**Product:** automatic surface grinder that thins silicon wafers, loaded by hand

**Who and why**
- Small chip and sensor lines thin mixed batches. Large automatic grinders cost too much and fill a bay.

**Work**
- Wafers of 100, 125, 150 and 200 mm, taped, or on the 200 mm film frame: 250 mm inside, 296 mm outside, 276 mm across flats, locating notches 63.5 and 60.4 mm from the centreline
- Change of wafer size without tools
- 200 µm off a 200 mm wafer within 90 s, from closing to release
- Thickness spread on a wafer: 2 µm or less
- Two shifts a day, about 4000 running hours a year

**Place**
- Clean room at 20 to 25 °C
- Floor space 700 mm wide, 1900 mm deep
- Goes through a doorway 900 mm wide and 2000 mm high with its signal light off
- 1500 kg or less
- Wafers laid down 800 to 1000 mm above the floor

**Services on site**
- 200 V three-phase, 50 A
- Dry air at 5 bar; deionised water and cooling water at 3 bar; all on 8 mm tube
- Drain for 38 mm tube, exhaust for 60 mm tube, both at the rear

**Safety and care**
- Nobody can reach a turning wheel, during loading either
- Electrical equipment to IEC 60204-1
- Loss of power or air during grinding must not damage the machine
- Wet area hosed down daily; slurry stays away from drives and electrics

**Business**
- 50 machines a year
- Manufacturing cost 90,000 euros or less
- Processes and suppliers are open

The designer's answer:

**What the grinding loop must hold**

A 200 mm wafer fed at 5 µm/s loses 31,400 mm² × 0.005 mm/s = 157 mm³/s. I take 300 N between wheel and wafer as the design load. The 2 µm limit governs everything between wheel and chuck.

**Getting a wafer to the wheel in 700 mm**

1. **One chuck that shuttles front to rear.** An indexing table with two chucks would load during grinding. But two frames, each with a 296 mm circle to turn in, swing 592 mm, and 46 mm of frame and panel on each side makes 684 mm. That leaves 8 mm a side for pan, walls and clearance. The shuttle needs only one frame's width.

2. **The table moves, the column stands.** A travelling column would carry about 360 kg with its head; the table is about 115 kg (estimates). The table runs 430 mm, from y 250 under the lid to y 680. There its 304 mm frame ring clears the partition by 38 mm.

3. **A 200 mm cup wheel, 98 mm behind the chuck's axis.** Its teeth run from radius 97 to 100 mm, so they cross the wafer's centre, and in-feed alone grinds the whole face. Raised, the wheel stands 115 mm above the chuck. The stroke is 120 mm; the other 5 mm is the height of teeth that can wear away.

**Keeping 2 µm across the wafer**

4. **Iron base and column, with covers on their own cage.** Base, column, saddle and spindle holder are GJL-300. The 300 N acts at the teeth in the cut, up to 486 mm from the column section's centroid: 146 N·m × 0.5 m / (110 GPa × 3.5 × 10⁻⁴ m⁴) = 1.9 µrad, or 0.19 µm over a wafer's radius. Joints and cored holes add to that. Panels hang on a welded tube cage, outside this loop.

5. **Bought rolling guides.** Hydrostatic ways damp better, but need finished ways, a pump and oil return beside a wet chamber. The cost aim decides for size 30 rails and ground ball screws. At 200 mm/s the 5 mm lead turns at 2400 rpm, within the motor's 3000. The vertical screw, lead 4 mm, gives 2π × 2.39 N·m × 0.9 / 0.004 m = 3.4 kN against about 1.6 kN of head weight. A spring brake holds the head.

6. **An air-bearing spindle with built-in motor.** Ball bearings would manage 7000 rpm, but they wear over 4000 hours a year and pass their vibration to the surface. The shaft floats on 20 µm films in two bronze bushes. The 300 N spreads over about 10,700 mm² of thrust face: a mean of 0.03 MPa, from a 0.5 MPa supply. It acts up to 98 mm off the axis; the journals, 65 mm apart, see about 450 N each. If each film gave 1 µm, the wheel would tilt 3.1 µm over a wafer's radius, so their stiffness must be worked out before release. The motor's 5.9 N·m at 7000 rpm is 4.3 kW, or 27 J for each mm³ removed. Water round the stator takes away the heat.

7. **Chuck tilt on three points.** The work spindle rests on a post and two M24 × 1 jacks on a 230 mm circle. One degree of a jack moves it 2.8 µm, 172.5 mm from the tilt line: 1.6 µm over a wafer's radius.

**Four wafer sizes, one chuck**

8. **Zones instead of four chucks.** Each exchanged chuck would need its face ground again in place. One alumina chuck has four porous zones with dense rings between. A hollow plug in the table shuts off one outer zone with each quarter turn of a finger knob. The film frame lies on magnets 3 mm below the chuck's face, so the wheel passes over it.

**Water, slurry and fingers**

9. **The deck shuts the chamber at both ends of travel.** It is 437 mm long for a 430 mm stroke, so an edge lies at the partition in either position. The splash plates leave 11 mm above it, backed by a rubber curtain, and the wheel is about 190 mm behind. Without a collar, the 23 mm gap round the frame ring opens under the deck, about 250 mm from the wheel, and ISO 13857 asks for 850 mm behind a slot that wide. So a collar hangs from the deck to 4 mm above the table cover. The water drains through that slot, behind which 2 mm is enough, and the wheel can run on during loading. The side doors unlock only at standstill.

10. **A pan with coamings, bellows and a skirted cover.** The skirts hang 22 mm below the coamings' edges, so spray has to climb to reach the drives. Electrics sit high at the rear.

11. **A 5 L air reservoir behind a check valve.** From 5 to 3 bar it gives 10 L of free air: at least 6 s at the bearings' estimated 100 L/min. Braking takes 0.054 kg·m² × 733 rad/s / 8.8 N·m = 4.5 s and 7.5 L, so the pressure switch must trip above 4.5 bar. If the mains fail, the inverter brakes on the wheel's own energy.

**Making 50 a year without dies**

- Iron castings: full-mould casting, stress relieved. Base and column have raised pads, so rail seats and drive pads are milled in one set-up.
- Drive housings, nut brackets, Z plate: C45, milled; seats that must line up are cut in one holding.
- Spindle housing, motor housing, table: 303 stainless, turned. Shafts, thrust disc and wheel mount: 420, hardened and ground.
- Pan, chamber, lid, deck: 304 sheet, laser cut, bent and welded where needed, then passivated.
- Panels and console: 1.5 mm DC01, powder-coated. Cage: 30 mm S235 tube, sawn, drilled and welded.
- Chuck frame: alumina, machined green, fired and ground.
- Bought: guides, ball screws, servos, bearings, porous alumina, diamond segments, gauge, inverter, valves, controls, hinges and locks.

**Order of assembly**

1. Hang the drip tray and feet on the base; dowel and bolt the column.
2. Fit rails, screw drives, saddle and Z plate.
3. Lower in the work spindle; add pan, bellows, cover, table, chuck and deck.
4. Fit gauge and chamber, then spindle holder, air spindle and wheel.
5. Lower the cage over the machine; fit air, water and electrical plates.
6. Fit wedge, lid, console, doors and roof; lay hoses and cables; hang the panels.
7. Trim the balance, set the tilt, grind the chuck in place, zero the gauge.

**Check against the brief**

- Wafer sizes and film frame: met. Suction ends at 93, 114, 134 and 185 mm, inside each wafer; the frame's 250 mm opening clears the 226 mm chuck. Size change needs no tool; reach to the knob with gloves is to be tested.
- 90 s: to be tested. Feeds and travels add up to about 55 s before dwell. The drawn grit 2000 is usually fed slower; if it can't hold 5 µm/s, the segments must be coarser.
- 2 µm spread: to be tested once the films' stiffness is known, including smooth feed at 5 µm/s on rolling guides.
- 4000 hours a year: to be tested, after working out the lives of bearings, guides, screws and belt.
- Floor space: met with the side doors shut, 606 mm over the door locks × 1702 mm with the hatch's hinge, in 700 × 1900 mm.
- Doorway: met, 606 mm wide (limit 900) and 1783 mm high (limit 2000) over the roof's screw heads, without the light.
- Mass: met, about 1300 kg dry of 1500 kg.
- Loading height: met, 900 mm (800 to 1000).
- Room temperature: motor cooling to be tested at 25 °C.
- Services: connections met at 8, 38 and 60 mm, but for the separator's waste; the main breaker is 40 A, on a 50 A supply. The vacuum separator's waste leaves by its own 8 mm tube, so a 38 mm tee with an 8 mm branch must lead it into the drain; it isn't in the model yet. Air and water use are to be measured.
- Wheel out of reach: to be tested with a test finger, also through the 23 mm gap round the frame ring, behind which the deck's collar leaves 4 mm; so are the guard circuits.
- IEC 60204-1: to be assessed.
- Loss of power or air: 6 s, less the pressure switch's delay, against 4.5 s on paper; to be tested.
- Slurry kept from drives: to be tested.
- 90,000 euros: not costed; quotes and shop times are still to be added up. Bought guides, die-free sheet work and shared screw sizes serve it.

Trade-offs, the first and third still open:

- The pan's floor is level, so slurry must be hosed to the drain; it needs a fall that way.
- The wheel fits only this machine's mount.
- An open side door needs about 600 mm beside the machine, outside the given floor space; the buyer must be asked for it.
- Setting the tilt means taking off a panel on each side.
- The drip tray must come off before a fork lifts the machine.

design.py (build123d, millimetres) builds the pieces and their assembly, and ends with product, the parts list, where each made piece names the folder of its shop programs. Its other words: bodies: what moves as one, the first standing still; joins: how the copies of a body hold; joints: a tree, each at 0 in the pose drawn; stops: copies that meet at the end of a range; loops: pins that close a linkage; couples: gears, screws, belts and cables; order: each copy with the way it comes from, and how far; show: about six seconds of the product at work; along: threaded on before the wire is fixed; slings: cloth or cord fast to two bodies; yearly: how many are made in a year; spec: the ratings, loads, sizes and flows of such a product; drives: what moves each axis; tools: tool points with their payload; unit: two parts of one bought reducer or screw; harnesses: wires and cables with their ends, holds and runs, cut to length. Part 1 of 9:

FILE: design.py
"""Single-spindle in-feed grinder for wafers to 200 mm.

x runs to the right, y from the front face to the rear, z up from the floor. The table, the head, the two
feed drives, the gauge, the lid and the panels each have an origin of their own, given with their sizes.
"""

import math
from functools import cache
from typing import NamedTuple

from build123d import *


X, Y, Z = Vector(1, 0, 0), Vector(0, 1, 0), Vector(0, 0, 1)
HOME = Location()


def both(half, middle=0):
    return middle - half, middle + half


def span(size, middle=0):
    return both(size / 2, middle)


def mid(ends):
    return (ends[0] + ends[1]) / 2


def grown(ends, by):
    return ends[0] - by, ends[1] + by


def grid(xs, ys, zs):
    """Every point of the given x, y and z; each is one number or several."""
    xs, ys, zs = (v if isinstance(v, (tuple, list, range)) else [v] for v in (xs, ys, zs))
    return [Vector(x, y, z) for x in xs for y in ys for z in zs]


def polar(r, angle, z=0):
    return Vector(r * math.cos(math.radians(angle)), r * math.sin(math.radians(angle)), z)


def circle_of(count, d, z, start=0):
    return [polar(d / 2, start + k * 360 / count, z) for k in range(count)]


def seen_from(place, point):
    """A point of a module, in the frame that the module stands in."""
    return (place * Pos(point)).position


class Screws(NamedTuple):
    """A pattern of screws: where their threads begin, the way they point, and what their heads clamp."""

    at: list
    way: Vector
    d: float
    length: float
    grip: float
    standard: str = "ISO4762"

    def on(self, *places):
        return self._replace(at=[seen_from(place, p) for place in places for p in self.at], way=seen_from(places[0], self.way) - places[0].position)


BUTTON, SET, HEX, LOW, THUMB = "ISO7380", "ISO4026", "ISO4017", "ultra-low head screw", "captive knurled screw"
DISC_HEAD = {LOW: (6, 0.8), THUMB: (12, 8)}  # head, height
PITCH = {3: 0.5, 4: 0.7, 5: 0.8, 6: 1, 8: 1.25, 10: 1.5, 12: 1.75, 16: 2, 20: 2.5}
CLEARANCE = {3: 3.4, 4: 4.5, 5: 5.5, 6: 6.6, 8: 9, 10: 11, 16: 17.5}
CAP_HEAD = {3: (5.5, 2.5, 6.5), 4: (7, 3, 8), 5: (8.5, 4, 10), 6: (10, 5, 11), 8: (13, 6, 15), 10: (16, 8, 18), 16: (24, 14, 26)}  # head, key, counterbore
BUTTON_HEAD = {3: (5.7, 1.65, 2), 4: (7.6, 2.2, 2.5), 5: (9.5, 2.75, 3)}  # head, height, key
HEX_HEAD = {5: (8, 3.5)}  # flats, height
CLINCH = {4: (7.9, 5.4), 5: (8.7, 6.4)}  # body, shank
PORT_D, PORT_PITCH, PORT_DEPTH, SPOT_D, SPOT_DEPTH = 9.73, 0.907, 8, 16, 0.5  # G1/8, ISO 228
SMALL_PORT_D, EYE_D, EYE_DEPTH, FINE_PITCH = 5, 12, 22, 1.5  # eye bolts to DIN 580
STANDOFF_D, GROMMET_WALL, ROOT_R, BITE = 4.2, 4, 0.6, 0.15  # bite: of a ferrule or collet into its tube
SHRINK, ROTOR_SHRINK, BEARING_FIT = 0.06, 0.04, 0.01  # interference of ground seats; bearings k5 and M6

# Body and panels. A panel's origin is on the floor under the middle of its face; y points into the machine.
WIDTH, DEPTH, HEIGHT = 600, 1700, 1780
SIDE = WIDTH / 2
SHEET, RETURN = 1.5, 16
SKIRT_Z, WAIST_Z, EAVES_Z, SEAM = 45, 876, 1751, 6
LOWER, UPPER = (SKIRT_Z, WAIST_Z - SEAM / 2), (WAIST_Z + SEAM / 2, EAVES_Z - SEAM / 2)
HOOD_Y, SPLIT_Y, JOINT = 520, 1125, 2
FORE_Y, AFT_Y = (RETURN + JOINT, SPLIT_Y), (SPLIT_Y + JOINT, DEPTH - RETURN - JOINT)
LATCH_W, LATCH_H, LATCH_Z, UPPER_LATCH_Z, LATCH_RISE = 22, 34, 656, 1021, 3
FRONT_LATCH_X, FORE_LATCH_Y, AFT_LATCH_X = 193, (120, 1071), 220
HATCH_X, HATCH_Z, HATCH_GAP = (-285, -154), (400, 556), 4.5
KNUCKLE, SMALL_KNUCKLE = 8, 4
DOOR_HINGE_L, HATCH_HINGE_L, LID_HINGE_L, FOLD_HINGE_L = 780, 140, 548, 510
DOOR_Y = (HOOD_Y + JOINT, SPLIT_Y - KNUCKLE / 2)
LOCK_Y, LOCK_Z, LOCK_D = 672, 1652, 19
CAM_T, CAM_SQUARE = 4, 7
GUARD_L, GUARD_W, ACTUATOR_W, ACTUATOR_H, LOCK_PIN, LOCK_PIN_X = 50, 26, 18, 16.5, (6, 8), -15  # a shut guard's pin is bolted in its switch
TOWER_AT, TOWER_D, POLE_H, LENS_H, LENS_RING_H, TOWER_CAP_H = (-238, 650, HEIGHT), 29, 226, 33, 4, 11
FAN_SIZE, FAN_H, FAN_X, VENTS_Z, FILTER_T = 120, 38, 120, (1130, 1678), 19  # air comes in below and leaves above, through the rear panel
VENT_W, VENT_PITCH, VENT_ROWS, VENT_WEB, INLET_OPENING, CUP_TAB, HOOK_TAB = 6, 12, 8, 20, (270, 84), 13, (22, 25)
SERVICE_BAY_X, SERVICE_BAY_Z = (165, 262), (LATCH_Z + 8, 720)  # between the latches, and over one of them


def right_side(ys):
    return Pos(SIDE, mid(ys), 0) * Rot(0, 0, 90)


def left_side(ys):
    return Pos(-SIDE, mid(ys), 0) * Rot(0, 0, -90)


REAR = Pos(0, DEPTH, 0) * Rot(0, 0, 180)

# Cage of square tube that carries the covers
TUBE, TUBE_WALL, TUBE_R, VENT_D = 30, 4, 5, 3
CAGE_X = SIDE - RETURN - TUBE / 2
CAGE_IN = CAGE_X - TUBE / 2
CAGE_FOOT_Z = 130
SILL_RAIL_Z, LATCH_RAIL_Z, WAIST_RAIL_Z = CAGE_FOOT_Z + TUBE / 2, LATCH_Z + LATCH_RISE, UPPER[0] - TUBE / 2
UPPER_RAIL_Z, DOOR_RAIL_Z, TOP_RAIL_Z = UPPER_LATCH_Z + LATCH_RISE, 1700, HEIGHT - SHEET - TUBE / 2
FRONT_POST_Y, HOOD_POST_Y, SPLIT_POST_Y = RETURN + TUBE / 2, HOOD_Y + TUBE / 2, SPLIT_Y + TUBE / 2
BULKHEAD_Y, REAR_POST_Y = 1405, DEPTH - RETURN - TUBE / 2
SERVICE_Y = REAR_POST_Y - TUBE / 2 + TUBE_R
FRONT_LATCHES = grid(both(FRONT_LATCH_X), 0, LATCH_Z)
FORE_LATCHES = grid([y - mid(FORE_Y) for y in FORE_LATCH_Y], 0, LATCH_Z)
AFT_LATCHES, UPPER_LATCHES = grid(both(AFT_LATCH_X), 0, LATCH_Z), grid(both(AFT_LATCH_X), 0, UPPER_LATCH_Z)
CABINET_LATCH_Z = (UPPER_LATCH_Z + 50, 1600)
CABINET_LATCHES = grid(both(CAGE_X), 0, CABINET_LATCH_Z)
HOOK_X, FORE_HOOK_X, HOOK_DROP = 150, 380, 4.5

# Console and its controls
CONSOLE_Y, CONSOLE_Z, CONSOLE_R = 365, 1327, 12
APRON_Y, APRON_Z, APRON_X, SOFFIT_Z = (470, 498), (1073, 1260), 298, 1262
SCREEN_AT, BEZEL, DISPLAY, SCREEN_BODY, SCREEN_DEPTH = (-22.5, 1500), (300, 210), (218, 163), (280, 192), 50
METER_WINDOW, METER_X, METER_Z, METER_Y = ((158, 243), (1414, 1604)), (174.5, 210.5), 1509, 402
METER_PORTS, KNOB_DROP, CONTROL_DEPTH = (-66, 70), 66, 42
METER_BOX = ((METER_WINDOW[0][0] - 12, METER_WINDOW[0][1] + 6), grown(METER_WINDOW[1], 2))
GLASS_D, GLASS_FOOT, GLASS_L, TICK_PITCH, TICK_COUNT, POINTER_RISE = 18, Vector(0, -45, 18), 98, 7, 10, 24
SCREEN_LAMP = (span(20, -125), span(5))
STOP_AT, VACUUM_AT, LAMP_AT, SWITCHES_AT = (-212.5, 1361), (-214, 1459), (169, 1358), ((113, 1358), (225, 1358))
CONTROL_HOLE_D, LAMP_HOLE_D, VACUUM_HOLE = 22.3, 16.2, 36.2  # the round ones to IEC 60947-5-1


def on_console(x, z, y=CONSOLE_Y):
    """z of a control points at the operator."""
    return Pos(x, y, z) * Rot(90, 0, 0)


# Wedge and folding lid. Origin on the wedge's front edge, y up the slope.
SLOPE, WEDGE_Z = 15, 942
LID = Pos(0, 0, WEDGE_Z) * Rot(SLOPE, 0, 0)
LEDGE_W, FRONT_LEDGE, LEDGE_END = 20, 31, 487
LEAF_X, LEAF_H, FRONT_LEAF, REAR_LEAF = 277, 15, (34, 250), (254, 466)
WINDOW_W, WINDOW_L, WINDOW_R, WINDOWS_Y, PANE_LAP, PANE_T = 390, 104, 12, (140, 351), 12, 3
HANDLE_W, HANDLE_H, HANDLE_D, HANDLE_R, HANDLE_Y = 150, 26, 8, 10, 214
HANDLE_PATH = [(side * HANDLE_W / 2, 0, z) for side, z in ((-1, 0), (-1, HANDLE_H), (1, HANDLE_H), (1, 0))]
LID_PIVOT = Vector(0, REAR_LEAF[1] + KNUCKLE / 2, KNUCKLE / 2)
FOLD_PIVOT = Vector(0, FRONT_LEAF[1] + SMALL_KNUCKLE / 2, -LEAF_H - SMALL_KNUCKLE / 2)
HINGE_BAR_Y = REAR_LEAF[1] + KNUCKLE + LEAF_H / 2
SHOE_D, SHOE_L, SHOE_Y, TRACK_X, TRACK_T = 13, 12, 20, 262, 3
SHOE_Z = SHOE_D / 2 - LEAF_H
LID_SWING = 84

# Base and column
FEET = grid(both(248), (95, 540, 1340), 0)
BASE_X, BASE_Y, BASE_Z, BED_Z, WALL = 240, (56, 1384), (70, 760), 470, 20
WALL_FRONT_Y, OPENING_X, PEDESTAL_Y, RIBS_Y, RIB = 220, 185, 965, (300, 540, 760), 16
NICHE_X, NICHE_Y, NICHE_Z = -150, 190, 380
NICHE_GUARD_X, NICHE_GUARD_Z, LINE_WAY_D = (3 - SIDE, -162), (385, 600), 6
LINE_WAYS = [*(Pos(x, NICHE_Y, z) * Rot(90, 0, 0) for x, z in ((-242, 530), (-176, 490))), Pos(NICHE_GUARD_X[1], 76, 510) * Rot(0, -90, 0)]  # through the guard, for two hoses and a lead
TRAY_X, TRAY_Y, TRAY_Z = 223, (BASE_Y[0], 1664), 48
KEEL_Z, TUNNEL_X, TUNNEL_Z, COLUMN_RIB_Z, COLUMN_HOLES_Y = 180, 160, (500, 730), 1170, 1205
COLUMN_X, COLUMN_Y, COLUMN_TOP, COLUMN_FOOT = 175, (1025, 1330), 1590, 30
PAD, CAST_R, SPOT_FACE, LEAD_STEP, FOOT_D, LUG, COLUMN_DOWEL_D = 5, 8, 2, 2, 20, (68, 90), 12
BED_T, PEDESTAL_T, CORE_R, TROUGH_Y, FOOT_DEPTH, DOWEL_DEPTH = 25, 30, 10, 116, 42, 20
SERVICE_WINDOWS_Y, SERVICE_WINDOW_Z, SERVICE_WINDOW_R = ((280, 560), (630, 910), (1060, 1290)), (520, 700), 40
CORED_D, CORED_X, CORED_Z, BAR_HOLE_D, BAR_HOLES_Y, BAR_HOLE_Z = 130, 110, 240, 80, (420, 1175), 260
COLUMN_TOE_Y, COLUMN_HEEL_Y, COLUMN_R, RAIL_RIB_X, RAIL_RIB_H = COLUMN_Y[0] - 50, COLUMN_Y[1] + 47, 15, 122, 60

# Feed drives, alike on both axes. Origin on the screw at its bearings; z to the motor, -y to the carriage
Y_STROKE, Z_STROKE, Y_LEAD, Z_LEAD = 430, 120, 5, 4
RAIL_X, RAIL_W, RAIL_H, RAIL_PITCH, RAIL_END = 110, 28, 26, 80, 20  # size 30 profile rail, ISO 12090-1
BLOCK_W, BLOCK_L, BLOCK_H, BLOCK_HOLES = 60, 98, 45, 40
SEAT, FLOOR, TROUGH_X, CARRIAGE_X = -5, 45, 70, 158
SHOULDER_X, SHOULDER_H = (RAIL_X - RAIL_W / 2 - 10, RAIL_X - RAIL_W / 2), 4  # the master rail lies against it
CARRIAGE = SEAT - BLOCK_H
SCREW_D, JOURNAL_D, NUT_D, NUT_L, NUT_FLANGE = 25, 17, 40, 40, 10
FEED_BEARING = (JOURNAL_D, 40, 12)
CAP_T, CAP_GAP, BUFFER_T, HOUSING_L, TAIL_T = 8, 0.5, 8, 105, 24
OVERTRAVEL, DOG_L, HOME_SENSOR = 2, 30, -30  # from the stroke's ends to the buffers; the limit sensors trip half way
CIRCLIP_D, CIRCLIP_Z, COUPLING_D, HUBS_Z, SLIT = 42.5, (-18.15, -16.3), 40, ((44, 62), (70, 88)), 1  # groove to DIN 472
NUT_HOME = -(CAP_T + BUFFER_T + OVERTRAVEL + NUT_L / 2)
SENSOR_X = CARRIAGE_X + 1
FEED_MOTOR, CHUCK_MOTOR = (80, 70, 90, 19, 35), (60, 50, 70, 14, 30)  # flange, pilot, bolt circle, shaft, its length
HOUSING_HALF, HOUSING_DOWEL_D, WINDOW_HALF, SCREW_HOLE_D, LOCK_NUT_HOLE_D, COUPLING_HOLE_D = 42, 8, 26, 28, 34, 44
FOOT_HALF, TAIL_HALF, TAIL_FLOOR, CAP_W, PILOT_DEPTH, COUPLING_WINDOW_Z, NUT_BRACKET = 62, 30, 3.6, 58, 4, (29, 91), ((45, CARRIAGE), (45, 13), (30, 28))
OIL_Y, OIL_WAY_D, OIL_HOLE_D, OIL_PORT, OIL_SEAL = CARRIAGE - 8, 4.2, 3, 42, (4, 1.5)  # oil ways in the carriages; a block's port lies in its end cap
JET_D, JET_L, RESTRICTOR_D, ORIFICE_D = 3, 4, 4, 0.2  # the inserts that meter bearing air and oil

# Table. Origin in the middle of the chuck's face.
LOAD_Y, CHUCK_Z = 250, 900
TABLE = Pos(0, LOAD_Y, CHUCK_Z)
CHUCK_D, CHUCK_FLANGE_D, CHUCK_STEP, CHUCK_H, CHUCK_BOSS_D, CHUCK_BOSS_H, POROUS_T = 226, 254, 12, 22, 60, 5, 6
CHUCK_WASHER = (5.3, 10, 1)  # nylon, which spares the ceramic
ZONES = (0, 93, 103, 114, 122, 134, 146, 185, 204)  # porous and dense in turn, for wafers of 100, 125, 150 and 200
FEEDS_R = [mid(ZONES[k:k + 2]) / 2 for k in (2, 4, 6)]
RING_D, RING_Z, SLOT_DEPTH, WIDE_SLOT, NARROW_SLOT = (264, 304), (-32, -3), 12, 30, 20  # takes a film frame 200
TABLE_D, RING_SKIRT_Z = 296, -54
MAGNET_R, MAGNET_D, MAGNET_H = 141, 12, 6
MAGNET_ANGLES = (22.5, 30, 37.5, 52.5, 57.5, 68, -22.5, -30, -37.5, -52.5, -60, -67.5)
MAGNETS = [polar(MAGNET_R, a, RING_Z[1]) for angle in MAGNET_ANGLES for a in (angle, 180 - angle)]
FRAME_FLAT, FRAME_NOTCHES, FRAME_PIN_D = 138, (-63.5, 60.4), 5  # film frame 200: its flat meets the stop, and the edge of each notch the inner side of a pin
FRAME_PINS = grid([x + math.copysign(FRAME_PIN_D / 2, x) for x in FRAME_NOTCHES], 129, RING_Z[1] - 8)
DECK_X, DECK_Y, DECK_Z, DECK_HOLE_D, DECK_POSTS = 215, (-192, 245), -6, 350, (both(196), (0, *both(183)))
DECK_COLLAR_GAP = 4  # over the table cover: it drains the water and stops a finger
TABLE_Z, TABLE_SEAT_Z, GALLERY_Z, TABLE_SEAL_D, SHAFT_SEAL_D, CORD, GROOVE_DEPTH = -48, -45, -39, 212, 16, 2.5, 2
BOSS_SEAL_D, FEED_SEAL = 65, (4, 1.5)  # they keep the vacuum from the table's screw holes
SELECTOR_D, SELECTOR_BORE, SELECTOR_R, SELECTOR_NECK_D = 8, 4.2, (48, 147.9), 6
NECK_SLOT = SELECTOR_NECK_D + 0.4
NECK_SLOT_TOP = GALLERY_Z + NECK_SLOT / 2
KNOB_D, KNOB_R, KNOB_FLUTES, FLUTE_D, INDEX_D, INDEX_PITCH, DETENT_R = 26, (152.3, 167), 8, 6, 2, 3.2, 10
PLUNGER, PLUNGER_BALL = Screws([Vector(RING_D[1] / 2, 0, GALLERY_Z + DETENT_R)], -X, 4, 9, 0), (2.5, 0.8)  # the ball, and how far it stands out
SELECTOR_SEAL, SELECTOR_SEAL_R = (5.5, 1.5), 140
COVER_X, COVER_Y, COVER_Z, COLLAR_D = 210, 192, -58, 204
WORK_BEARING, WORK_Z, WORK_D, WORK_BORE, WORK_FLANGE_D, WORK_FLANGE_Z = (70, 110, 20), (-196, -76), 140, 100, 110, (-116, -96)
SADDLE_Y, SADDLE_Z, SADDLE_FLOOR = (-135, 170), (-375, -135), 32
TILT_CIRCLE, TILT_D, TILT_PITCH, TILT_DEPTH, JACK_FLATS, JACK_HEAD_Z, JACK_TIP = 230, 24, 1, 6, 30, (-143, -128), (12, 3)
JACK_THREAD_Z, PIVOT_WASHER = -39, (10.5, 21, 6.3)
POST_AT, *JACKS_AT = circle_of(3, TILT_CIRCLE, SADDLE_Z[1], -90)
SPRINGS_AT = [polar(TILT_CIRCLE / 2, angle, SADDLE_Z[1]) for angle in both(75, 90)]
TILT_GAP, DISC_SPRING, STACK_COUNT, STACK_H = WORK_FLANGE_Z[0] - SADDLE_Z[1], (10.2, 23, 1.25), 4, TILT_DEPTH  # so that the three bolts are alike
WORK_SEAL, WORK_NUT_PITCH, UNION_D, BELT_TAKE_UP, POST_FLATS, TABLE_BORE, FEED_D = (80, 95, 8), 2, 16, 3, 10, 8, 3
TILT_BOSS, SADDLE_WINDOW_D, SADDLE_WINDOW_Z, SADDLE_SLOT_Z, POST_D, FLANGE_FLAT_Y = (36, 54), 100, -270, -273, 32, 80
MOTOR_PLATE_R, MOTOR_PLATE_END, UNION_PORT_DROP, FORK_X, FORK_W, FORK_GAP, FORK_RISE = 44, 165, 60, (-72, -40), 44, 18.5, 14
BRACKET_LIP, BRACKET_GAP_X, COVER_SKIRT, COLLAR_H, CHUCK_GROOVES_R, CHUCK_GROOVE = 26, 50, 52, 8, (18, 36), (4, 2)
BELT_PITCH, BELT_W, BELT_Z, BELT_CENTRES, TEETH = 5, 15, -220, 130, (80, 16)  # HTD 5M
MOTOR_PLATE_T, PULLEY_SEAT_D, FLAT_L, UNION_Z = 8, 50, 14, -244
BRACKET_T, BELLOWS_X, BELLOWS_Z, FOLDS, PLEAT, FABRIC_T = 3, 190, (785, 836), 20, 15, 0.5
CUFF_T, CUFF_W, CUFF_FRAME_T, CUFF_HEM, DECK_SKIRT = 2, 20, 4, 1, 25

# Head. Origin in the middle of the wheel's face
WHEEL_OFFSET, WHEEL_Z = 98, 1015
SPINDLE_Y = LOAD_Y + Y_STROKE + WHEEL_OFFSET
HEAD = Pos(0, SPINDLE_Y, WHEEL_Z)
WHEEL_D, TOOTH_W, TOOTH_H, TOOTH_ROOT, TOOTH_COUNT = 200, 3, 5, 2, 36
MOUNT_D, MOUNT_Z, SPIGOT_D, SPIGOT_Z, WATER_Z, WELL_Z, PILOT_D, PILOT_L = 204, (25, 45), 140, 13, 19.5, 16, 30, 4
NOSE_D, DISC_D, DISC_T, AIR_D, AIR_Z, FILM, BORE_D = 80, 140, 20, 70, (80, 220), 0.02, 10
BUSH_D, BUSH_FLANGE, BUSH_L, PLENUM, PLENUM_D, JET_WAY_D = 100, 12, 66, (18, 58), 92, 2
DISC_BORE, SPINDLE_NUT_D, CAP_SPIGOT_D = 52, 50, 134.5
MOUNT_SEAL_D, WELL_D, WATER_WAY_D, SPRAY_D, GALLERY_D = 36, 16, 6, 2.5, 5
BOND_PLAY, BUSH_RELIEF, BUSH_VENT_D, BUSH_VENTS, PORT_RELIEF = 0.03, (74, 9), 4, 4, (136, 14)
BARREL_D, BARREL_Z, POCKET_D, NECK_D, BARREL_FLANGE_D, BARREL_FLANGE_Z = 170, (58, 260), 144, 186, 220, (215, 235)
AIR_PORT_Z, AIR_GALLERY_R = 246, 78.5
AIR_FEEDS_Z = (AIR_Z[0] + mid(PLENUM), AIR_Z[1] - mid(PLENUM))
CAN_D, CAN_TOP, TOP_CAP_T, JACKET_D, JACKET_Z, JACKET_SEALS_Z = 150, 540, 20, 134, (290, 450), (300, 440)
STATOR_D, STATOR_BORE, CORE_Z, SLOT_COUNT, OVERHANG = 120, 70, (320, 420), 24, 25
ROTOR_D, ROTOR_BORE, POLES, POLE_ANGLE, POLE_D, POLE_Z = 69, 40, 4, 80, (57, 67), (CORE_Z[0] + 5, CORE_Z[1] - 5)
TARGET_Z, TARGET_T, TARGET_BORE, TARGET_D, TARGET_HOLE_D, ROTOR_NUT_D = 510, 4, 25, 84, 8, 35
QUILL_D, QUILL_Z, SHAFT_TOP, PURGE_GAP, WEIR_D, WEIR_H = 20, 526, 592, 0.2, 26, 26
INLET_D, INLET_H, INLET_BOSS_H, LEAK_ROOM_H, SPEED_SENSOR_D, GLAND_D = 36, 62, 10, 38, 8, 20
LANCE_D, LANCE_L, LANCE_SEAT, LEAK_ANGLE, INLET_ANGLE = 9, 48, 10, 180, 225
SPEED_SENSOR_AT, SPINDLE_GLAND_AT, SILENCER_AT, CAP_STUD_AT, SPINDLE_CABLE_D = (-35, 0), (0, 52), (0, -45), (48, 24), 11
SLEEVE_D, SLEEVE_WALL, SLEEVE_Z, SLEEVE_FRONT_Z, HOLDER_FLANGE_T, HOLDER_RIB_X = 270, 20, (190, 520), 385, 25, 65
SLANT_Y, SEAT_RISE, HOLDER_EYES, INLET_BODY_D, INLET_FLATS = 40, 3, grid(both(112), 100, SLEEVE_Z[1]), 52, 46
SLOT_R, SLOT_HALF, SLOT_MOUTH, END_TURNS_R, SPRAY_COUNT, SPRAY_CIRCLE = (37.5, 50), (2.3, 3.8), 2, (36, 56), 12, 148
PLATE_T, PLATE_Z = 30, (190, 540)
PLATE_Y = (COLUMN_Y[0] - BLOCK_H - PLATE_T - SPINDLE_Y, COLUMN_Y[0] - BLOCK_H - SPINDLE_Y)
HOLDER_DOWEL_D, HOLDER_DOWELS = 10, [Vector(-146, PLATE_Y[0], 280), Vector(146, PLATE_Y[0], 370)]
AIR_PORT, *SPINDLE_PORTS, LEAK_PORT = [Rot(0, 0, turn) * Pos(d / 2 - SPOT_DEPTH, 0, z) for d, z, turn in (  # air; leak water in, coolant out and in; leak water out of the inlet
    (NECK_D, AIR_PORT_Z, 0), (NECK_D, AIR_PORT_Z, LEAK_ANGLE), (CAN_D, CORE_Z[1], 0), (CAN_D, CORE_Z[0], 180), (INLET_BODY_D - 2, INLET_BOSS_H + 6, 0))]
THRUST_JETS = circle_of(12, mid((BUSH_D, PLENUM_D)), JET_L + 0.1, 15)
JOURNAL_JETS = [(way * (AIR_D / 2 + 1) + Z * z, way) for way in circle_of(8, 2, 0) for z in (PLENUM[0] + 6, PLENUM[1] - 6)]


class Feed(NamedTuple):
    """One feed axis: where it lies, where its rails begin, and where nut, blocks and the carriage's motor end stand as drawn."""

    place: Location
    stroke: float
    rail_start: float
    rail_holes: int
    nut: float
    blocks: tuple
    end: float

    @property
    def rail(self):
        return self.rail_start, self.rail_start + 2 * RAIL_END + (self.rail_holes - 1) * RAIL_PITCH

    @property
    def tail(self):
        return NUT_HOME - self.stroke - NUT_L / 2 - NUT_FLANGE - OVERTRAVEL - BUFFER_T

    @property
    def sensors(self):
        beyond = (DOG_L + OVERTRAVEL) / 2
        return [self.place * Pos(SENSOR_X, SEAT, NUT_HOME + z) for z in (beyond, HOME_SENSOR, -self.stroke - beyond)]

    def at(self, z):
        return self.place * Pos(0, 0, z)

    def rail_screws(self, xs=both(RAIL_X)):
        return Screws(grid(xs, SEAT, [self.rail_start + RAIL_END + k * RAIL_PITCH for k in range(self.rail_holes)]), Y, 8, 30, 14)

    def block_places(self):
        """The blocks of a rail turn their oil ports toward each other."""
        return [self.place * Pos(x, 0, z) * Rot(0, turn, 0) for x in both(RAIL_X) for z, turn in zip(self.blocks, (0, 180))]

    def pads(self):
        """(x range, level, z range) of the seats for rails, sensors, drive housing and tail support."""
        return [*((span(RAIL_W + 14, x), SEAT, self.rail) for x in both(RAIL_X)),
                *((span(28, SENSOR_X), SEAT, zs) for zs in (span(36, NUT_HOME - self.stroke - 12), span(80, NUT_HOME))),
                *((both(TROUGH_X - PAD), FLOOR, zs) for zs in ((0, HOUSING_L), (self.tail - TAIL_T - PAD, self.tail + PAD)))]

    def oil_points(self):
        """Where oil leaves the carriage for the four blocks and the nut."""
        return grid(both(RAIL_X), CARRIAGE, (self.blocks[0] + OIL_PORT, self.blocks[1] - OIL_PORT)) + [Vector(0, CARRIAGE, self.nut)]

    def oil_mouths(self):
        """Of the ways along both rails and of the one across them; the first takes the hose, the others are plugged."""
        return [*(self.place * Pos(x, OIL_Y, self.end) for x in both(RAIL_X)), self.place * Pos(-CARRIAGE_X, OIL_Y, self.nut) * Rot(0, -90, 0)]


Y_NUT, Z_DRIVE_Z = NUT_HOME - Y_STROKE, 1470
Y_FEED = Feed(Pos(0, LOAD_Y + Y_STROKE - NUT_HOME, CHUCK_Z + SADDLE_Z[0] + CARRIAGE) * Rot(-90, 0, 0), Y_STROKE, -620, 10, Y_NUT, (Y_NUT - 75, Y_NUT + 110), Y_NUT + SADDLE_Y[1])
Z_FEED = Feed(Pos(0, COLUMN_Y[0] - SEAT, Z_DRIVE_Z), Z_STROKE, -410, 7, NUT_HOME, both(125, -90), WHEEL_Z + PLATE_Z[1] - Z_DRIVE_Z)
FEEDS = (Y_FEED, Z_FEED)

# Ways of the lines to the moving axes. The chain's origin is in the middle of its bend
CHAIN_OUT, CHAIN_IN, CHAIN_R, CHAIN_PITCH, CHAIN_LINKS, CHAIN_END, CHAIN_TIE = (48, 23), (38, 17), 75, 30, 8, 30, 46
CHAIN_RUN, CHAIN_FLOOR, CHAIN_TRACK_T = CHAIN_LINKS * CHAIN_PITCH, (CHAIN_OUT[1] - CHAIN_IN[1]) / 2, 4
CHAIN = Pos(-CARRIAGE_X - 4 - CHAIN_OUT[0] / 2, LOAD_Y + SADDLE_Y[1] - 45, BED_Z + CHAIN_TRACK_T + CHAIN_OUT[1] / 2 + CHAIN_R)
CHAIN_ENDS = [Pos(0, CHAIN_RUN, -CHAIN_R - CHAIN_OUT[1] / 2), Pos(0, 0, CHAIN_R - CHAIN_OUT[1] / 2)]
HOSE_STAYS = [Pos(x, 95, SLEEVE_Z[1]) for x in both(HOLDER_RIB_X)]
TIE_MOUNT, STAY_WAIST = (22, 15, 7), 38

# Pan and grinding chamber
WET_T, PAN_X, PAN_Y, PAN_TOP = 2, 250, (50, 950), 875
PAN_FLOOR = BASE_Z[1] + WET_T
COAMING_X, COAMING_FRONT_Y, COAMING_END_Y, COAMING_TOP = 165, 70, 890, 812
FRONT_BELLOWS_Y = (PAN_Y[0] + WET_T, LOAD_Y + SADDLE_Y[0] - BRACKET_T)
REAR_BELLOWS_Y = (LOAD_Y + SADDLE_Y[1] + BRACKET_T, COAMING_END_Y)
PAN_CUFFS = [Pos(0, FRONT_BELLOWS_Y[0], 0), Pos(0, REAR_BELLOWS_Y[1], 0) * Rot(0, 0, 180)]
TABLE_CUFFS = [Pos(0, FRONT_BELLOWS_Y[1], 0) * Rot(0, 0, 180), Pos(0, REAR_BELLOWS_Y[0], 0)]
PARTITION_Y, PARTITION_Z, NOTCH_X, NOTCH_Z = 488, 905, 143, 921
CHAMBER_X, CHAMBER_IN, CHAMBER_Z = PAN_X - WET_T, PAN_X - 2 * WET_T, (860, 1072)
CURTAIN_Z, SPLASH_SEAM_X = (901.5, 1048), 118
ACCESS_Y, ACCESS_Z, ACCESS_R, ACCESS_LAP, ACCESS_T, GASKET_T, GASKET_GAP = (660, 900), (900, 1050), 10, 16, 6, 3, 2
DRAIN_D, DRAIN_AT, ELBOW_R, EXHAUST_D, EXHAUST_AT, PIPE_WALL = 38.1, (120, 920, 706), 30, 60.3, (-210, 992, 808), 1.5
DRAIN_FALL, BAFFLE_X, BAFFLE_Z, BAFFLE_DEPTH = 0.6, (-245, -160), (775, 850), 36
DRAIN = Pos(DRAIN_AT) * Rot(-90 - DRAIN_FALL, 0, 0)  # z runs down the pipe
DRAIN_EXIT = Vector(DRAIN_AT[0], SERVICE_Y, DRAIN_AT[2] - (SERVICE_Y - DRAIN_AT[1]) * math.tan(math.radians(DRAIN_FALL)))
NOZZLE_AT, NOZZLE_ANGLE, NOZZLE_DIP, NOZZLE_D, NOZZLE_DROP, NOZZLE_REACH = (170, 650, CHAMBER_Z[1]), 148, 25, 8, 117, 100  # aimed at the teeth in the cut
NOZZLE_R, NOZZLE_WALL, NOZZLE_PATH = 24, 1, [(0, 0, -4), (0, 0, -NOZZLE_DROP), (NOZZLE_REACH, 0, -NOZZLE_DROP - NOZZLE_REACH * math.tan(math.radians(NOZZLE_DIP)))]
CHAMBER_GLAND_AT, CHAMBER_GLAND_D = (-224, PAN_Y[1] - WET_T, 935), 25
WIPER_D, WIPER_T = 220, 3

# Thickness gauge. Origin over the table's path, level with the chuck's face.
GAUGE = Pos(0, 630, CHUCK_Z)
GAUGE_LIFT, GAUGE_X, GAUGE_Y, GAUGE_Z = 17, (-244, -176), (-16, 42), (23, 53)
WAFER_PROBE, RIM_PROBE, PROBE_D = (-10, 12), (-94, 7), 4
ARM_Y, ARM_Z, ARM_KNEE_X, ARM_ROOT_X, FINGER_Z, ARM_SLIT_L = (21, 25), (20, 38), -74, -172, 30.5, 11
PIPE_D, PIPE_BORE, PIPE_X, PIPE_Z, CLAMP_X = 10, 5, (-200, 4), 66, (-187, -177)
GAUGE_POST_AT, POST_L, RINSE_X, RINSE_ANGLE = (-233, 13), 58, (WAFER_PROBE[0], RIM_PROBE[0] + 10), 10
ARM_PIVOT, RIM_PIVOT, PROBE_OVERTRAVEL = Vector(-178, 26, 25), Vector(-176, RIM_PROBE[1], 36), 0.5
POST_HALF, POST_TOE, POST_FOOT_T, POST_SEAL, POST_WASHER, PROBE_NUT = 11, 37, 15, (10, 1.5), (8.7, 14, 1), (PROBE_D, 7, 2)
FINGER_X, FINGER_HALF, ARM_FOOT_Y, CLAMP_Y = (-22, -6), 3.5, 34, (-9, 21)
LEVER_Y, LEVER_Z = (18, ARM_FOOT_Y), (15, 36)
GAUGE_LEAD = [(x, y, 47) for x, y in ((-167, RIM_PROBE[1]), (-167, 27), (-193, 48), (-222, 48), (-222, 68))]
RIM_HEAD_X, RIM_HEAD_Z, BOOT_W, BOOT_Z, BOOT_PLEATS_Z = -160, 36, 16, (34, 53), (37.5, 40.2, 42.9)
GAUGE_TUBE = [(-156, -1, 44), (-156, -12, 44), (-174, -12, 59), (-215, -12, 59), (-215, -12, GAUGE_Z[1])]

# Rear compartments: electrics above, air and water below
BOARD_T, BOARD_X, BOARD_Y = 4, 250, BULKHEAD_Y + TUBE / 2
BOARD_FACE = BOARD_Y + BOARD_T
INLET_Z, ISOLATOR_AT, MAINS_GLAND_AT, ISOLATOR_DEPTH = (884, 1000), (-98, 942), (80, 942), 75
FAN_PLATE_Y = REAR_POST_Y + TUBE / 2 - TUBE_R - BOARD_T
FANS = [Pos(side * FAN_X, FAN_PLATE_Y, VENTS_Z[1]) * Rot(-90, 0, side * -90) for side in (-1, 1)]
UNIONS = grid((-130, -85, -40, 5, 50), SERVICE_Y + BOARD_T, 790)  # air, process water, coolant in and out, separator drain
DIN_RAILS_Z, DIN_RAIL_L = (1284, 1092, 926), 400
DUCT_W, DUCT_H, DUCT_PITCH, DUCTS_Z, RISER_X, RISER_Z = 40, 60, 20, (1404, 1184, 1000), 222, (904, 1424)
PCB, PCB_T, PCB_R, PCB_AT, STANDOFF_L = (160, 100), 1.6, 3, (115, DIN_RAILS_Z[1]), 25
DRIVES_X, DRIVE_STEP, RAIL_STEP = (-30, 40, 110), (60, 45), 18  # chuck, Y and Z; the steps take plugs and terminals
MOTOR_WAY_D, MOTOR_WAYS = 20, grid(DRIVES_X, BOARD_Y, 1475)
SIGNAL_WAY_D, SIGNAL_WAY, SHELF_WAY_D, SHELF_WAY = 40, Vector(RISER_X - 10, BOARD_Y, 1462), 28, Vector(RISER_X, BOARD_FACE + 38, 0)
TANK_D, TANK_L, TANK_Y, TANK_Z, TANK_FEET_X, TANK_FOOT = 120, 480, 1590, 90, both(70), (30, 76)  # 5 L, on the lower shelf
TANK_PORTS, CHECK_VALVE_L = grid((130, 190), 0, TANK_Z + TANK_D / 2 + PORT_DEPTH), 40  # in and out
# places (x, z), width, height, depth
ELECTRIC_UNITS = {
    "Spindle inverter": ([(-150, 1580)], 140, 260, 170),
    "Servo drive": ([(x, 1600) for x in DRIVES_X], 60, 170, 170),
    "Mains filter": ([(175, 1600)], 50, 190, 90),
}
FLUID_UNITS = {
    "Air unit": ([(-140, 520)], 150, 170, 70),
    "Pressure switch": ([(140, 250)], 32, 32, 40),
    "Valve island": ([(115, 570)], 168, 70, 60),
    "Vacuum ejector": ([(-5, 480)], 90, 32, 60),
    "Separator": ([(-140, 280)], 100, 180, 104),
    "Water valves": ([(110, 380)], 180, 90, 50),
    "Flow switch": ([(110, 480)], 80, 40, 45),
    "Vacuum valve": ([(-35, 368)], 100, 70, 45),
    "Drain valve": ([(50, 215)], 50, 60, 64),
    "Coolant valve": ([(-17, 606)], 60, 50, 40),
}
RAIL_UNITS = {
    "Main breaker": ([(-160, DIN_RAILS_Z[0])], 54, 85, 70),
    "Branch breaker": ([(-110, DIN_RAILS_Z[0]), (-72, DIN_RAILS_Z[0])], 36, 85, 70),
    "Contactor": ([(-20, DIN_RAILS_Z[0]), (30, DIN_RAILS_Z[0])], 45, 85, 95),
    "Safety controller": ([(91, DIN_RAILS_Z[0])], 67.5, 100, 115),
    "Power supply": ([(163, DIN_RAILS_Z[0])], 60, 120, 125),
    "Gauge amplifier": ([(-190, DIN_RAILS_Z[1])], 18, 90, 90),
    "Controller": ([(-105, DIN_RAILS_Z[1])], 150, 90, 90),
    "Earth terminals": ([(-155, DIN_RAILS_Z[2])], 64, 56, 45),
    "Terminal strip": ([(58, DIN_RAILS_Z[2])], 260, 56, 45),
}
UNITS = ELECTRIC_UNITS | FLUID_UNITS | RAIL_UNITS
SERVOS = {"Y motor case": (FEED_MOTOR, 112), "Z motor case": (FEED_MOTOR, 150), "Chuck motor case": (CHUCK_MOTOR, 100)}


def on_board(x, z):
    return Pos(x, BOARD_FACE, z)


DUCTS = {name: on_board(0, z) for name, z in zip(("Top duct", "Middle duct", "Bottom duct"), DUCTS_Z)}
RISER_GATES = [(at, side) for z in DUCTS_Z for at in both(8, mid(RISER_Z) - z) for side in (-1, 1)]

# Ports of the units, each in its own frame
G_PORT, CHECKED_PORTS = "G1/8", (("Vacuum ejector", "vacuum"), ("Vacuum valve", "blow"), ("Vacuum valve", "flush"))  # each takes a check valve that opens inward
COLLARS = {"tube 4": (9, 9, 4), "tube 8": (14, 12, 8), "lead": (8, 5, 0), "M8 3": (10, 6, 5), "M8 4": (10, 6, 5), "M12 8": (15, 8, 7), "M12 power 6": (18, 8, 7)}  # diameter, length, bore
SOCKETS = {"RJ45": (13.5, 13), "Mini-Fit 2x3": (14, 10), "Micro-Fit 2x3": (10, 7), "JST PH 3": (8, 4.5), "pluggable 5.08 2": (10.5, 15), "pluggable 3.81 4": (16, 11), "pluggable 3.81 7": (28, 11), "IDC 34": (48, 6.5)}
STRIP_PITCH, STRIP = 5, {"controller": 2, "screen": 2, "supply": 2, "safety": 6, "guards": 8, "locks": 4, "stop": 4, "lid guard": 6, "right guard": 6, "left guard": 6, "reset": 2, "board": 2}


class Port(NamedTuple):
    """A socket, a row of terminals, a lead or a hose's mouth: what goes into it, where it lies, and the way out."""

    by: str
    at: tuple
    out: Vector
    poles: int = 0
    pitch: float = 0
    row: Vector = X
    bend: Vector = None  # the way a cable leaves an angled plug

    def on(self, place):
        out, row, bend = (None if way is None else seen_from(place, way) - place.position for way in (self.out, self.row, self.bend))
        return self._replace(at=seen_from(place, self.at), out=out, row=row, bend=bend)

    @property
    def mouth(self):
        return Vector(self.at) + self.out * COLLARS.get(self.by, (0, 0, 0))[1]


def terminals(name, side, rows):
    """Rows of terminals on a unit's top (1) or underside (-1): x, depth, poles, pitch."""
    return {key: Port("ferrule", (x, y, side * UNITS[name][2] / 2), Z * side, poles, pitch) for key, (x, y, poles, pitch) in rows.items()}


def under_step(name, x, y):
    return x, y, DRIVE_STEP[1] - UNITS[name][2] / 2


def on_top(name, x, y):
    return x, y, UNITS[name][2] / 2


def on_front(name, x, z):
    return x, UNITS[name][3], z


def side_port(name, by, side, y, z, **more):
    return Port(by, (side * UNITS[name][1] / 2, y, z), X * side, row=Z, **more)


def hose_ports(name, z, **tubes):
    """Evenly spaced across a unit's front."""
    wide = UNITS[name][1]
    return {key: Port(d if d == G_PORT else f"tube {d}", on_front(name, (k + 0.5) * wide / len(tubes) - wide / 2, z), Y) for k, (key, d) in enumerate(tubes.items())}


def coil_lead(name):
    return {"coil": Port("lead", (0, UNITS[name][3] - 4, UNITS[name][2] / 4), Y)}


def motor_ports(name, plugs=("M12 power 6", "M12 8"), bend=None):
    (square, *_), length = SERVOS[name]
    return {key: Port(by, (x, -square / 2 - 6, length - back), -Y, bend=bend) for key, by, x, back in zip(("power", "encoder"), plugs, (11, -11), (40, 13))}


def fed(*signals):
    """The three leads of each sensor."""
    return [net for signal in signals for net in ("+24VF", "GND", signal)]


BOARD_PLUGS = {  # of the interface board: upper (1) or lower (-1) edge, place along it, nets from pin 1 on
    "supply": (-1, 59, ["+24V", "GND"]),
    "y sensors": (-1, -55, fed("Y_REAR", "Y_HOME", "Y_FRONT")),
    "switches": (-1, -26, fed("AIR_OK", "COOLANT_OK", "LEAK")),
    "lubricator": (-1, -3, [*fed("OIL_OK"), "PUMP"]),
    "air valves": (-1, 16, ["+24VF", "WAFER_LIFT", "RIM_LIFT", "EJECTOR", "BLOW", "PURGE"]),
    "water valves": (-1, 37, ["+24VF", "FLUSH", "GAUGE_WATER", "WHEEL_WATER", "NOZZLE_WATER"]),
    "z sensors": (1, -55, fed("Z_TOP", "Z_HOME", "Z_BOTTOM")),
    "vacuum": (1, -34, fed("VACUUM_OK")),
    "monitor": (1, -21, ["+24VF", "STOPPED"]),
    "controls": (1, -4, ["+24VF", "MODE_KEY", "+24VF", "POWER_KEY", "+24VF", "LAMP"]),
    "tower": (1, 15, ["+24VF", "RED", "AMBER", "GREEN"]),
    "line valves": (1, 35, ["+24VF", "VACUUM", "+24VF", "DRAIN", "+24VF", "COOLANT"]),
    "fans": (1, 55, ["+24VF", "GND", "+24VF", "GND"]),
}
STRIP_X = {key: (sum(list(STRIP.values())[:k]) + (poles - sum(STRIP.values())) / 2) * STRIP_PITCH for k, (key, poles) in enumerate(STRIP.items())}
PORTS = {
    "Isolator block": {key: Port("ferrule", (0, y, -ISOLATOR_DEPTH), -Z, 3, 15) for key, y in (("in", 20), ("out", -20))},
    "Main breaker": terminals("Main breaker", -1, {"in": (0, 24, 3, 18)}) | terminals("Main breaker", 1, {"out": (0, 20, 3, 18)}),
    "Mains filter": terminals("Mains filter", -1, {"line": (-6, 20, 3, 11), "load": (-6, 40, 3, 11), "earth": (18, 30, 1, 10)}),
    "Contactor": terminals("Contactor", 1, {"top": (0, 40, 3, 12), "tap": (0, 20, 2, 12)}) | terminals("Contactor", -1, {"bottom": (0, 22, 3, 12), "coil": (0, 42, 4, 8)}),
    "Branch breaker": terminals("Branch breaker", 1, {"in": (0, 30, 2, 18)}) | terminals("Branch breaker", -1, {"out": (0, 38, 2, 18)}),
    "Power supply": terminals("Power supply", -1, {"mains": (-10, 38, 2, 7), "earth": (10, 30, 1, 7)}) | terminals("Power supply", 1, {"out": (0, 30, 2, 7)}),
    "Safety controller": terminals("Safety controller", 1, {"drives": (20, 22, 4, 5), "spindle": (-13, 22, 7, 5), "inputs": (0, 42, 6, 5)})
    | terminals("Safety controller", -1, {"coil 1": (-22, 42, 4, 5), "coil 2": (-22, 30, 4, 5), "monitor": (-22, 18, 2, 5), "guards": (11, 42, 8, 5), "locks": (11, 26, 4, 5)}),
    "Earth terminals": terminals("Earth terminals", 1, {key: (10 * k - 25, 20, 1, 9) for k, key in enumerate(("drive 1", "drive 2", "drive 3", "supply", "filter", "inverter"))})
    | {key: Port("ferrule", on_front("Earth terminals", x, 0), Y, 1, 9) for key, x in (("column", -20), ("cage", 0), ("mains", 20))},
    "Terminal strip": terminals("Terminal strip", 1, {key: (STRIP_X[key], 20, poles, STRIP_PITCH) for key, poles in STRIP.items()}),
    "Controller": terminals("Controller", -1, {"supply": (-20, 20, 2, 5)}) | terminals("Controller", 1, {"screen": (30, 40, 4, 5)}) | {
        "bus": Port("RJ45", (0, 77, UNITS["Controller"][2] / 2 - RAIL_STEP), Z),
        "board": side_port("Controller", "IDC 34", 1, 72, 0, bend=-Y)},
    "Gauge amplifier": {"gauge": Port("M12 8", on_front("Gauge amplifier", 0, 0), Y)},
    "Spindle inverter": {
        **{key: Port("ferrule", under_step("Spindle inverter", x, y), -Z, poles, pitch)
           for key, x, y, poles, pitch in (("motor", -43, 152, 6, 8), ("sensor", -50, 124, 3, 5), ("mains", 0, 140, 3, 11), ("earth", 24, 140, 1, 10))},
        "bus in": Port("RJ45", under_step("Spindle inverter", 48, 124), -Z),
        "bus out": Port("RJ45", on_front("Spindle inverter", 48, -4), Y),
        "control": Port("pluggable 3.81 7", on_top("Spindle inverter", 40, 68), Z)},
    "Servo drive": {
        "motor": Port("Mini-Fit 2x3", under_step("Servo drive", 0, 152), -Z),
        "encoder": Port("Micro-Fit 2x3", under_step("Servo drive", 0, 128), -Z),
        "earth": Port("ferrule", under_step("Servo drive", 20, 122), -Z, 1, 7),
        "bus in": Port("RJ45", on_front("Servo drive", 0, 2), Y),
        "bus out": Port("RJ45", on_front("Servo drive", 0, -24), Y),
        "mains": Port("pluggable 5.08 2", on_top("Servo drive", 0, 130), Z),
        "control": Port("pluggable 3.81 4", on_top("Servo drive", 0, 68), Z)},
    "Interface board": {**{key: Port("", (x, edge * PCB[1] / 2, 5), Y * edge) for key, (edge, x, _) in BOARD_PLUGS.items()}, "controller": Port("", (68, 0, 11), Z, bend=X)},
    "Air unit": hose_ports("Air unit", 62, inlet=8, outlet=8),
    "Pressure switch": hose_ports("Pressure switch", -7, inlet=4) | {"signal": side_port("Pressure switch", "M8 3", 1, 20, 0)},
    "Valve island": hose_ports("Valve island", -17, inlet=8, wafer=4, rim=4, ejector=8, blow=8, purge=4, bearing=8) | {"coils": side_port("Valve island", "lead", 1, 16, -17)},
    "Vacuum ejector": hose_ports("Vacuum ejector", -4, vacuum=G_PORT, inlet=8),
    "Separator": hose_ports("Separator", 68, inlet=8, purge=4, ejector=8) | {"drain": Port("tube 8", (45, 53, -80), X, row=Z)},
    "Vacuum valve": hose_ports("Vacuum valve", -17, separator=8, chuck=8, blow=G_PORT, display=4, flush=G_PORT) | coil_lead("Vacuum valve"),
    "Drain valve": {key: side_port("Drain valve", "tube 8", side, 53, -15) for key, side in (("inlet", -1), ("outlet", 1))} | coil_lead("Drain valve"),
    "Coolant valve": hose_ports("Coolant valve", -12, outlet=8, inlet=8) | coil_lead("Coolant valve"),
    "Water valves": hose_ports("Water valves", -22, inlet=8, flush=8, gauge=8, wheel=8, nozzle=8) | {"coils": side_port("Water valves", "lead", 1, 16, -12)},
    "Flow switch": hose_ports("Flow switch", -8, outlet=8, inlet=8) | {"signal": side_port("Flow switch", "M8 3", 1, 20, 0)},
    "Leak sensor": {"lead": Port("lead", (14, 0, 6), X, row=Y)},
    "Y motor case": motor_ports("Y motor case"),
    "Z motor case": motor_ports("Z motor case"),
    "Chuck motor case": motor_ports("Chuck motor case", ("Mini-Fit 2x3", "Micro-Fit 2x3"), -Z),
    "Position sensor": {"signal": Port("JST PH 3", (13, -4, 0), X, row=Z)},
    "Lubricator": {"socket": Port("M8 4", (-28, -36, 60), Z)},
    "Winding": {"leads": Port("solder", (0, 50, CORE_Z[1] + OVERHANG), Z, 3, 8), "thermistor": Port("solder", (-20, 45, CORE_Z[1] + OVERHANG), Z, 2, 4)},
    "Air elbow": {"mouth": Port("fitting", (13, 0, 23), Z), "branch": Port("fitting", (13, -11, 20), Z)},
    "Speed sensor": {"lead": Port("lead", (0, 0, 60), Z)},
    "Gauge boot": {"lead": Port("lead", GAUGE_LEAD[-1], Y)},
    "Earth stud": {"ring": Port("ring M5", (0, 0, 3), Y, row=Z)},
    "Guard switch": {"lead": Port("lead", (-12, GUARD_W / 2, -9), Y)},
    "Fan": {"leads": Port("lead", (0, -FAN_SIZE / 2, 5 - FAN_H), -Y)},
    "Tower pole": {"socket": Port("M8 4", (0, 0, 0), -Z)},

    "Touch screen": {"supply": Port("pluggable 5.08 2", (70, -40, -SCREEN_DEPTH), -Z), "data": Port("pluggable 3.81 4", (40, -40, -SCREEN_DEPTH), -Z)},
    **{name: {"terminals": Port("ferrule", (0, 0, -CONTROL_DEPTH), -Z, poles, 4.5)} for name, poles in (("Stop switch", 4), ("Lamp", 2))},
    "Key switch": {key: Port("ferrule", (0, y, -CONTROL_DEPTH), -Z, poles, 4.5) for key, y, poles in (("terminals", 4.5, 2), ("reset", -2.5, 2))},
    "Vacuum display": {"lead": Port("lead", (0, 8, -28), -Z), "port": Port("tube 4", (0, -6, -28), -Z)},
    "Flowmeter": {key: Port("fitting", (0, y, -20), -Z) for key, y in zip(("inlet", "outlet"), METER_PORTS)},
    **{name: {"mouth": Port("fitting", at, out)} for names, at, out in (
        (("Oil fitting", "Pump fitting", "Gauge throttle"), (0, 0, 15), Z), (("Vacuum fitting", "Water fitting", "Leak fitting", "Reservoir fitting"), (0, 0, 23), Z),
        (("Check valve",), (0, 0, CHECK_VALVE_L), Z), (("Spindle elbow",), (13, 0, 23), Z), (("Pipe elbow",), (0, 22, 0), Y),
        (("Nozzle union",), (0, 0, 16), Z), (("Service union",), (0, 0, -20), -Z)) for name in names},
}


class Hold(NamedTuple):
    """A spot on a piece where lines are held: the way off its face, the way of the lines, and their bundle's diameter."""

    on: str
    at: tuple
    up: Vector
    along: Vector
    bundle: float = 0

    @property
    def place(self):
        return Location(Plane(self.at, x_dir=self.along.cross(self.up), z_dir=self.up))


TRUNK_Y, TRUNK_X, EARTH_Z = COLUMN_Y[0] + 40, mid(DRIVES_X[:2]), DIN_RAILS_Z[2]
MOUNTS = {  # saddles for cable ties, each on one screw
    **{f"oil line {k + 1}": Hold("Base-1", (-144, y, BED_Z), Z, Y, 4) for k, y in enumerate((260, 460, 660))},
    "bed left": Hold("Base-1", (-168, 810, BED_Z), Z, Y, 15),
    "bed front": Hold("Base-1", (0, 78, BED_Z), Z, X, 5),
    **{f"bed right {k + 1}": Hold("Base-1", (x, y, BED_Z), Z, Y, bundle) for k, (x, y, bundle) in enumerate(((200, 170, 5), (172, 360, 8), (172, 550, 8), (168, 810, 9)))},
    "heel": Hold("Column-1", (TRUNK_X, COLUMN_HEEL_Y, 776), Y, Z, 14),
    "heel right": Hold("Column-1", (148, COLUMN_HEEL_Y, 776), Y, Z, 9),
    "back 1": Hold("Column-1", (TRUNK_X, COLUMN_Y[1], 1000), Y, Z, 14),
    "back 2": Hold("Column-1", (TRUNK_X, COLUMN_Y[1], 1340), Y, Z, 14),
    "crown": Hold("Column-1", (40, 1305, COLUMN_TOP), Z, Y, 9),
    "spindle loop": Hold("Column-1", (-COLUMN_X, 1120, 1570), -X, Z, 13),
    "left shoulder": Hold("Column-1", (-COLUMN_X, 1280, 1470), -X, Y, 13),
    "right shoulder 1": Hold("Column-1", (COLUMN_X, 1130, SIGNAL_WAY.Z), X, Y, 7),
    "right shoulder 2": Hold("Column-1", (COLUMN_X, 1290, SIGNAL_WAY.Z), X, Y, 20),
    **{f"{hand} trunk {k + 1}": Hold("Column-1", (side * COLUMN_X, TRUNK_Y, z), X * side, Z, bundle)
       for hand, side, bundle in (("left", -1, 11), ("right", 1, 16)) for k, z in enumerate((1570, 1270, 980))},
    "left flank": Hold("Column-1", (-COLUMN_X, 1270, 866), -X, Y, 14),
    "right flank": Hold("Column-1", (COLUMN_X, 1280, 830), X, Y, 19),
    "left drop": Hold("Cross rail-5", (-FRONT_LATCH_X, REAR_POST_Y - TUBE / 2, LATCH_RAIL_Z), -Y, Z, 16),
    "right drop": Hold("Cross rail-5", (FRONT_LATCH_X, REAR_POST_Y - TUBE / 2, LATCH_RAIL_Z), -Y, Z, 19),
    "left brow": Hold("Cross rail-12", (-FRONT_LATCH_X, HOOD_Y + TUBE, TOP_RAIL_Z), Y, X, 11),
    "right brow": Hold("Cross rail-12", (FRONT_LATCH_X, HOOD_Y + TUBE, TOP_RAIL_Z), Y, X, 11),
    **{f"{hand} waist {k + 1}": Hold(copy, (side * CAGE_X, y, UPPER[0]), Z, Y, bundle)
       for hand, copy, side, bundle in (("left", "Waist rail-1", -1, 4), ("right", "Waist rail-2", 1, 16)) for k, y in enumerate((990, 815, 640))},
    **{f"{hand} post {k + 2}": Hold(copy, (side * CAGE_IN, HOOD_POST_Y, z), X * -side, Z, bundle)
       for hand, copy, side, bundles in (("left", "Hood post-1", -1, (4, 9)), ("right", "Hood post-2", 1, (16, 14, 14))) for k, (z, bundle) in enumerate(zip((1290, 1570, 1660), bundles))},
    "door post": Hold("Door post-2", (CAGE_IN, SPLIT_POST_Y, 1600), -X, Z, 19),
    "left jamb": Hold("Door post-1", (-CAGE_IN, SPLIT_POST_Y, 900), X, Y, 4),
    "right jamb": Hold("Door post-2", (CAGE_IN, SPLIT_POST_Y, 900), -X, Y, 16),
    "vacuum drop": Hold("Utility plate-1", (-234, BOARD_FACE, 600), Y, Z, 8),
    "utilities 1": Hold("Utility plate-1", (234, BOARD_FACE, 320), Y, Z, 8),
    "utilities 2": Hold("Utility plate-1", (234, BOARD_FACE, 625), Y, Z, 14),
    "fans": Hold("Electric plate-1", (TRUNK_X, BOARD_FACE, 1716), Y, Z, 4),
}
TIES = {  # ties that go round the piece itself
    **{name: Hold(f"Chain end-{k + 1}", seen_from(CHAIN * CHAIN_ENDS[k], (0, CHAIN_TIE, CHAIN_FLOOR)), Z, -Y, 15) for k, name in enumerate(("chain foot", "chain head"))},
    **{f"{hand} stay": Hold(f"Hose stay-{k + 1}", seen_from(HEAD * HOSE_STAYS[k], Z * STAY_WAIST), -Y, Z, bundle) for k, (hand, bundle) in enumerate((("left", 8), ("right", 16)))},
    **{f"latch rail {k + 1}": Hold("Latch rail-1", (-CAGE_IN, y, LATCH_RAIL_Z), X, Y, 4) for k, y in enumerate((320, 660, 900))},
    **{f"{hand} post 1": Hold(copy, (side * (CAGE_X - 8), HOOD_Y + TUBE, 1020), Y, Z, bundle)
       for hand, copy, side, bundle in (("left", "Hood post-1", -1, 4), ("right", "Hood post-2", 1, 19))},
    "door rail 1": Hold("Door rail-2", (CAGE_X - 4, 750, DOOR_RAIL_Z + TUBE / 2), Z, Y, 23),
    "door rail 2": Hold("Door rail-2", (CAGE_X - 4, 980, DOOR_RAIL_Z + TUBE / 2), Z, Y, 23),
    "upper rail": Hold("Upper rail-1", (-CAGE_X + 4, 1330, UPPER_RAIL_Z + TUBE / 2), Z, Y, 6),
}
EARTH_STUDS = [
    Hold("Inlet plate-1", (-210, SERVICE_Y, EARTH_Z), -Y, X),
    Hold("Column-1", (-COLUMN_X, 1295, EARTH_Z), -X, Y),
    Hold("Top cap-1", seen_from(HEAD, (*CAP_STUD_AT, CAN_TOP - 4)), -Z, polar(1, 135)),
]

# Screw patterns, each in the frame of its module
COLUMN_SCREWS = Screws(grid((-130, 0, 130), (COLUMN_Y[0] - 25, COLUMN_Y[1] + 22), BASE_Z[1]), -Z, 16, 55, COLUMN_FOOT)
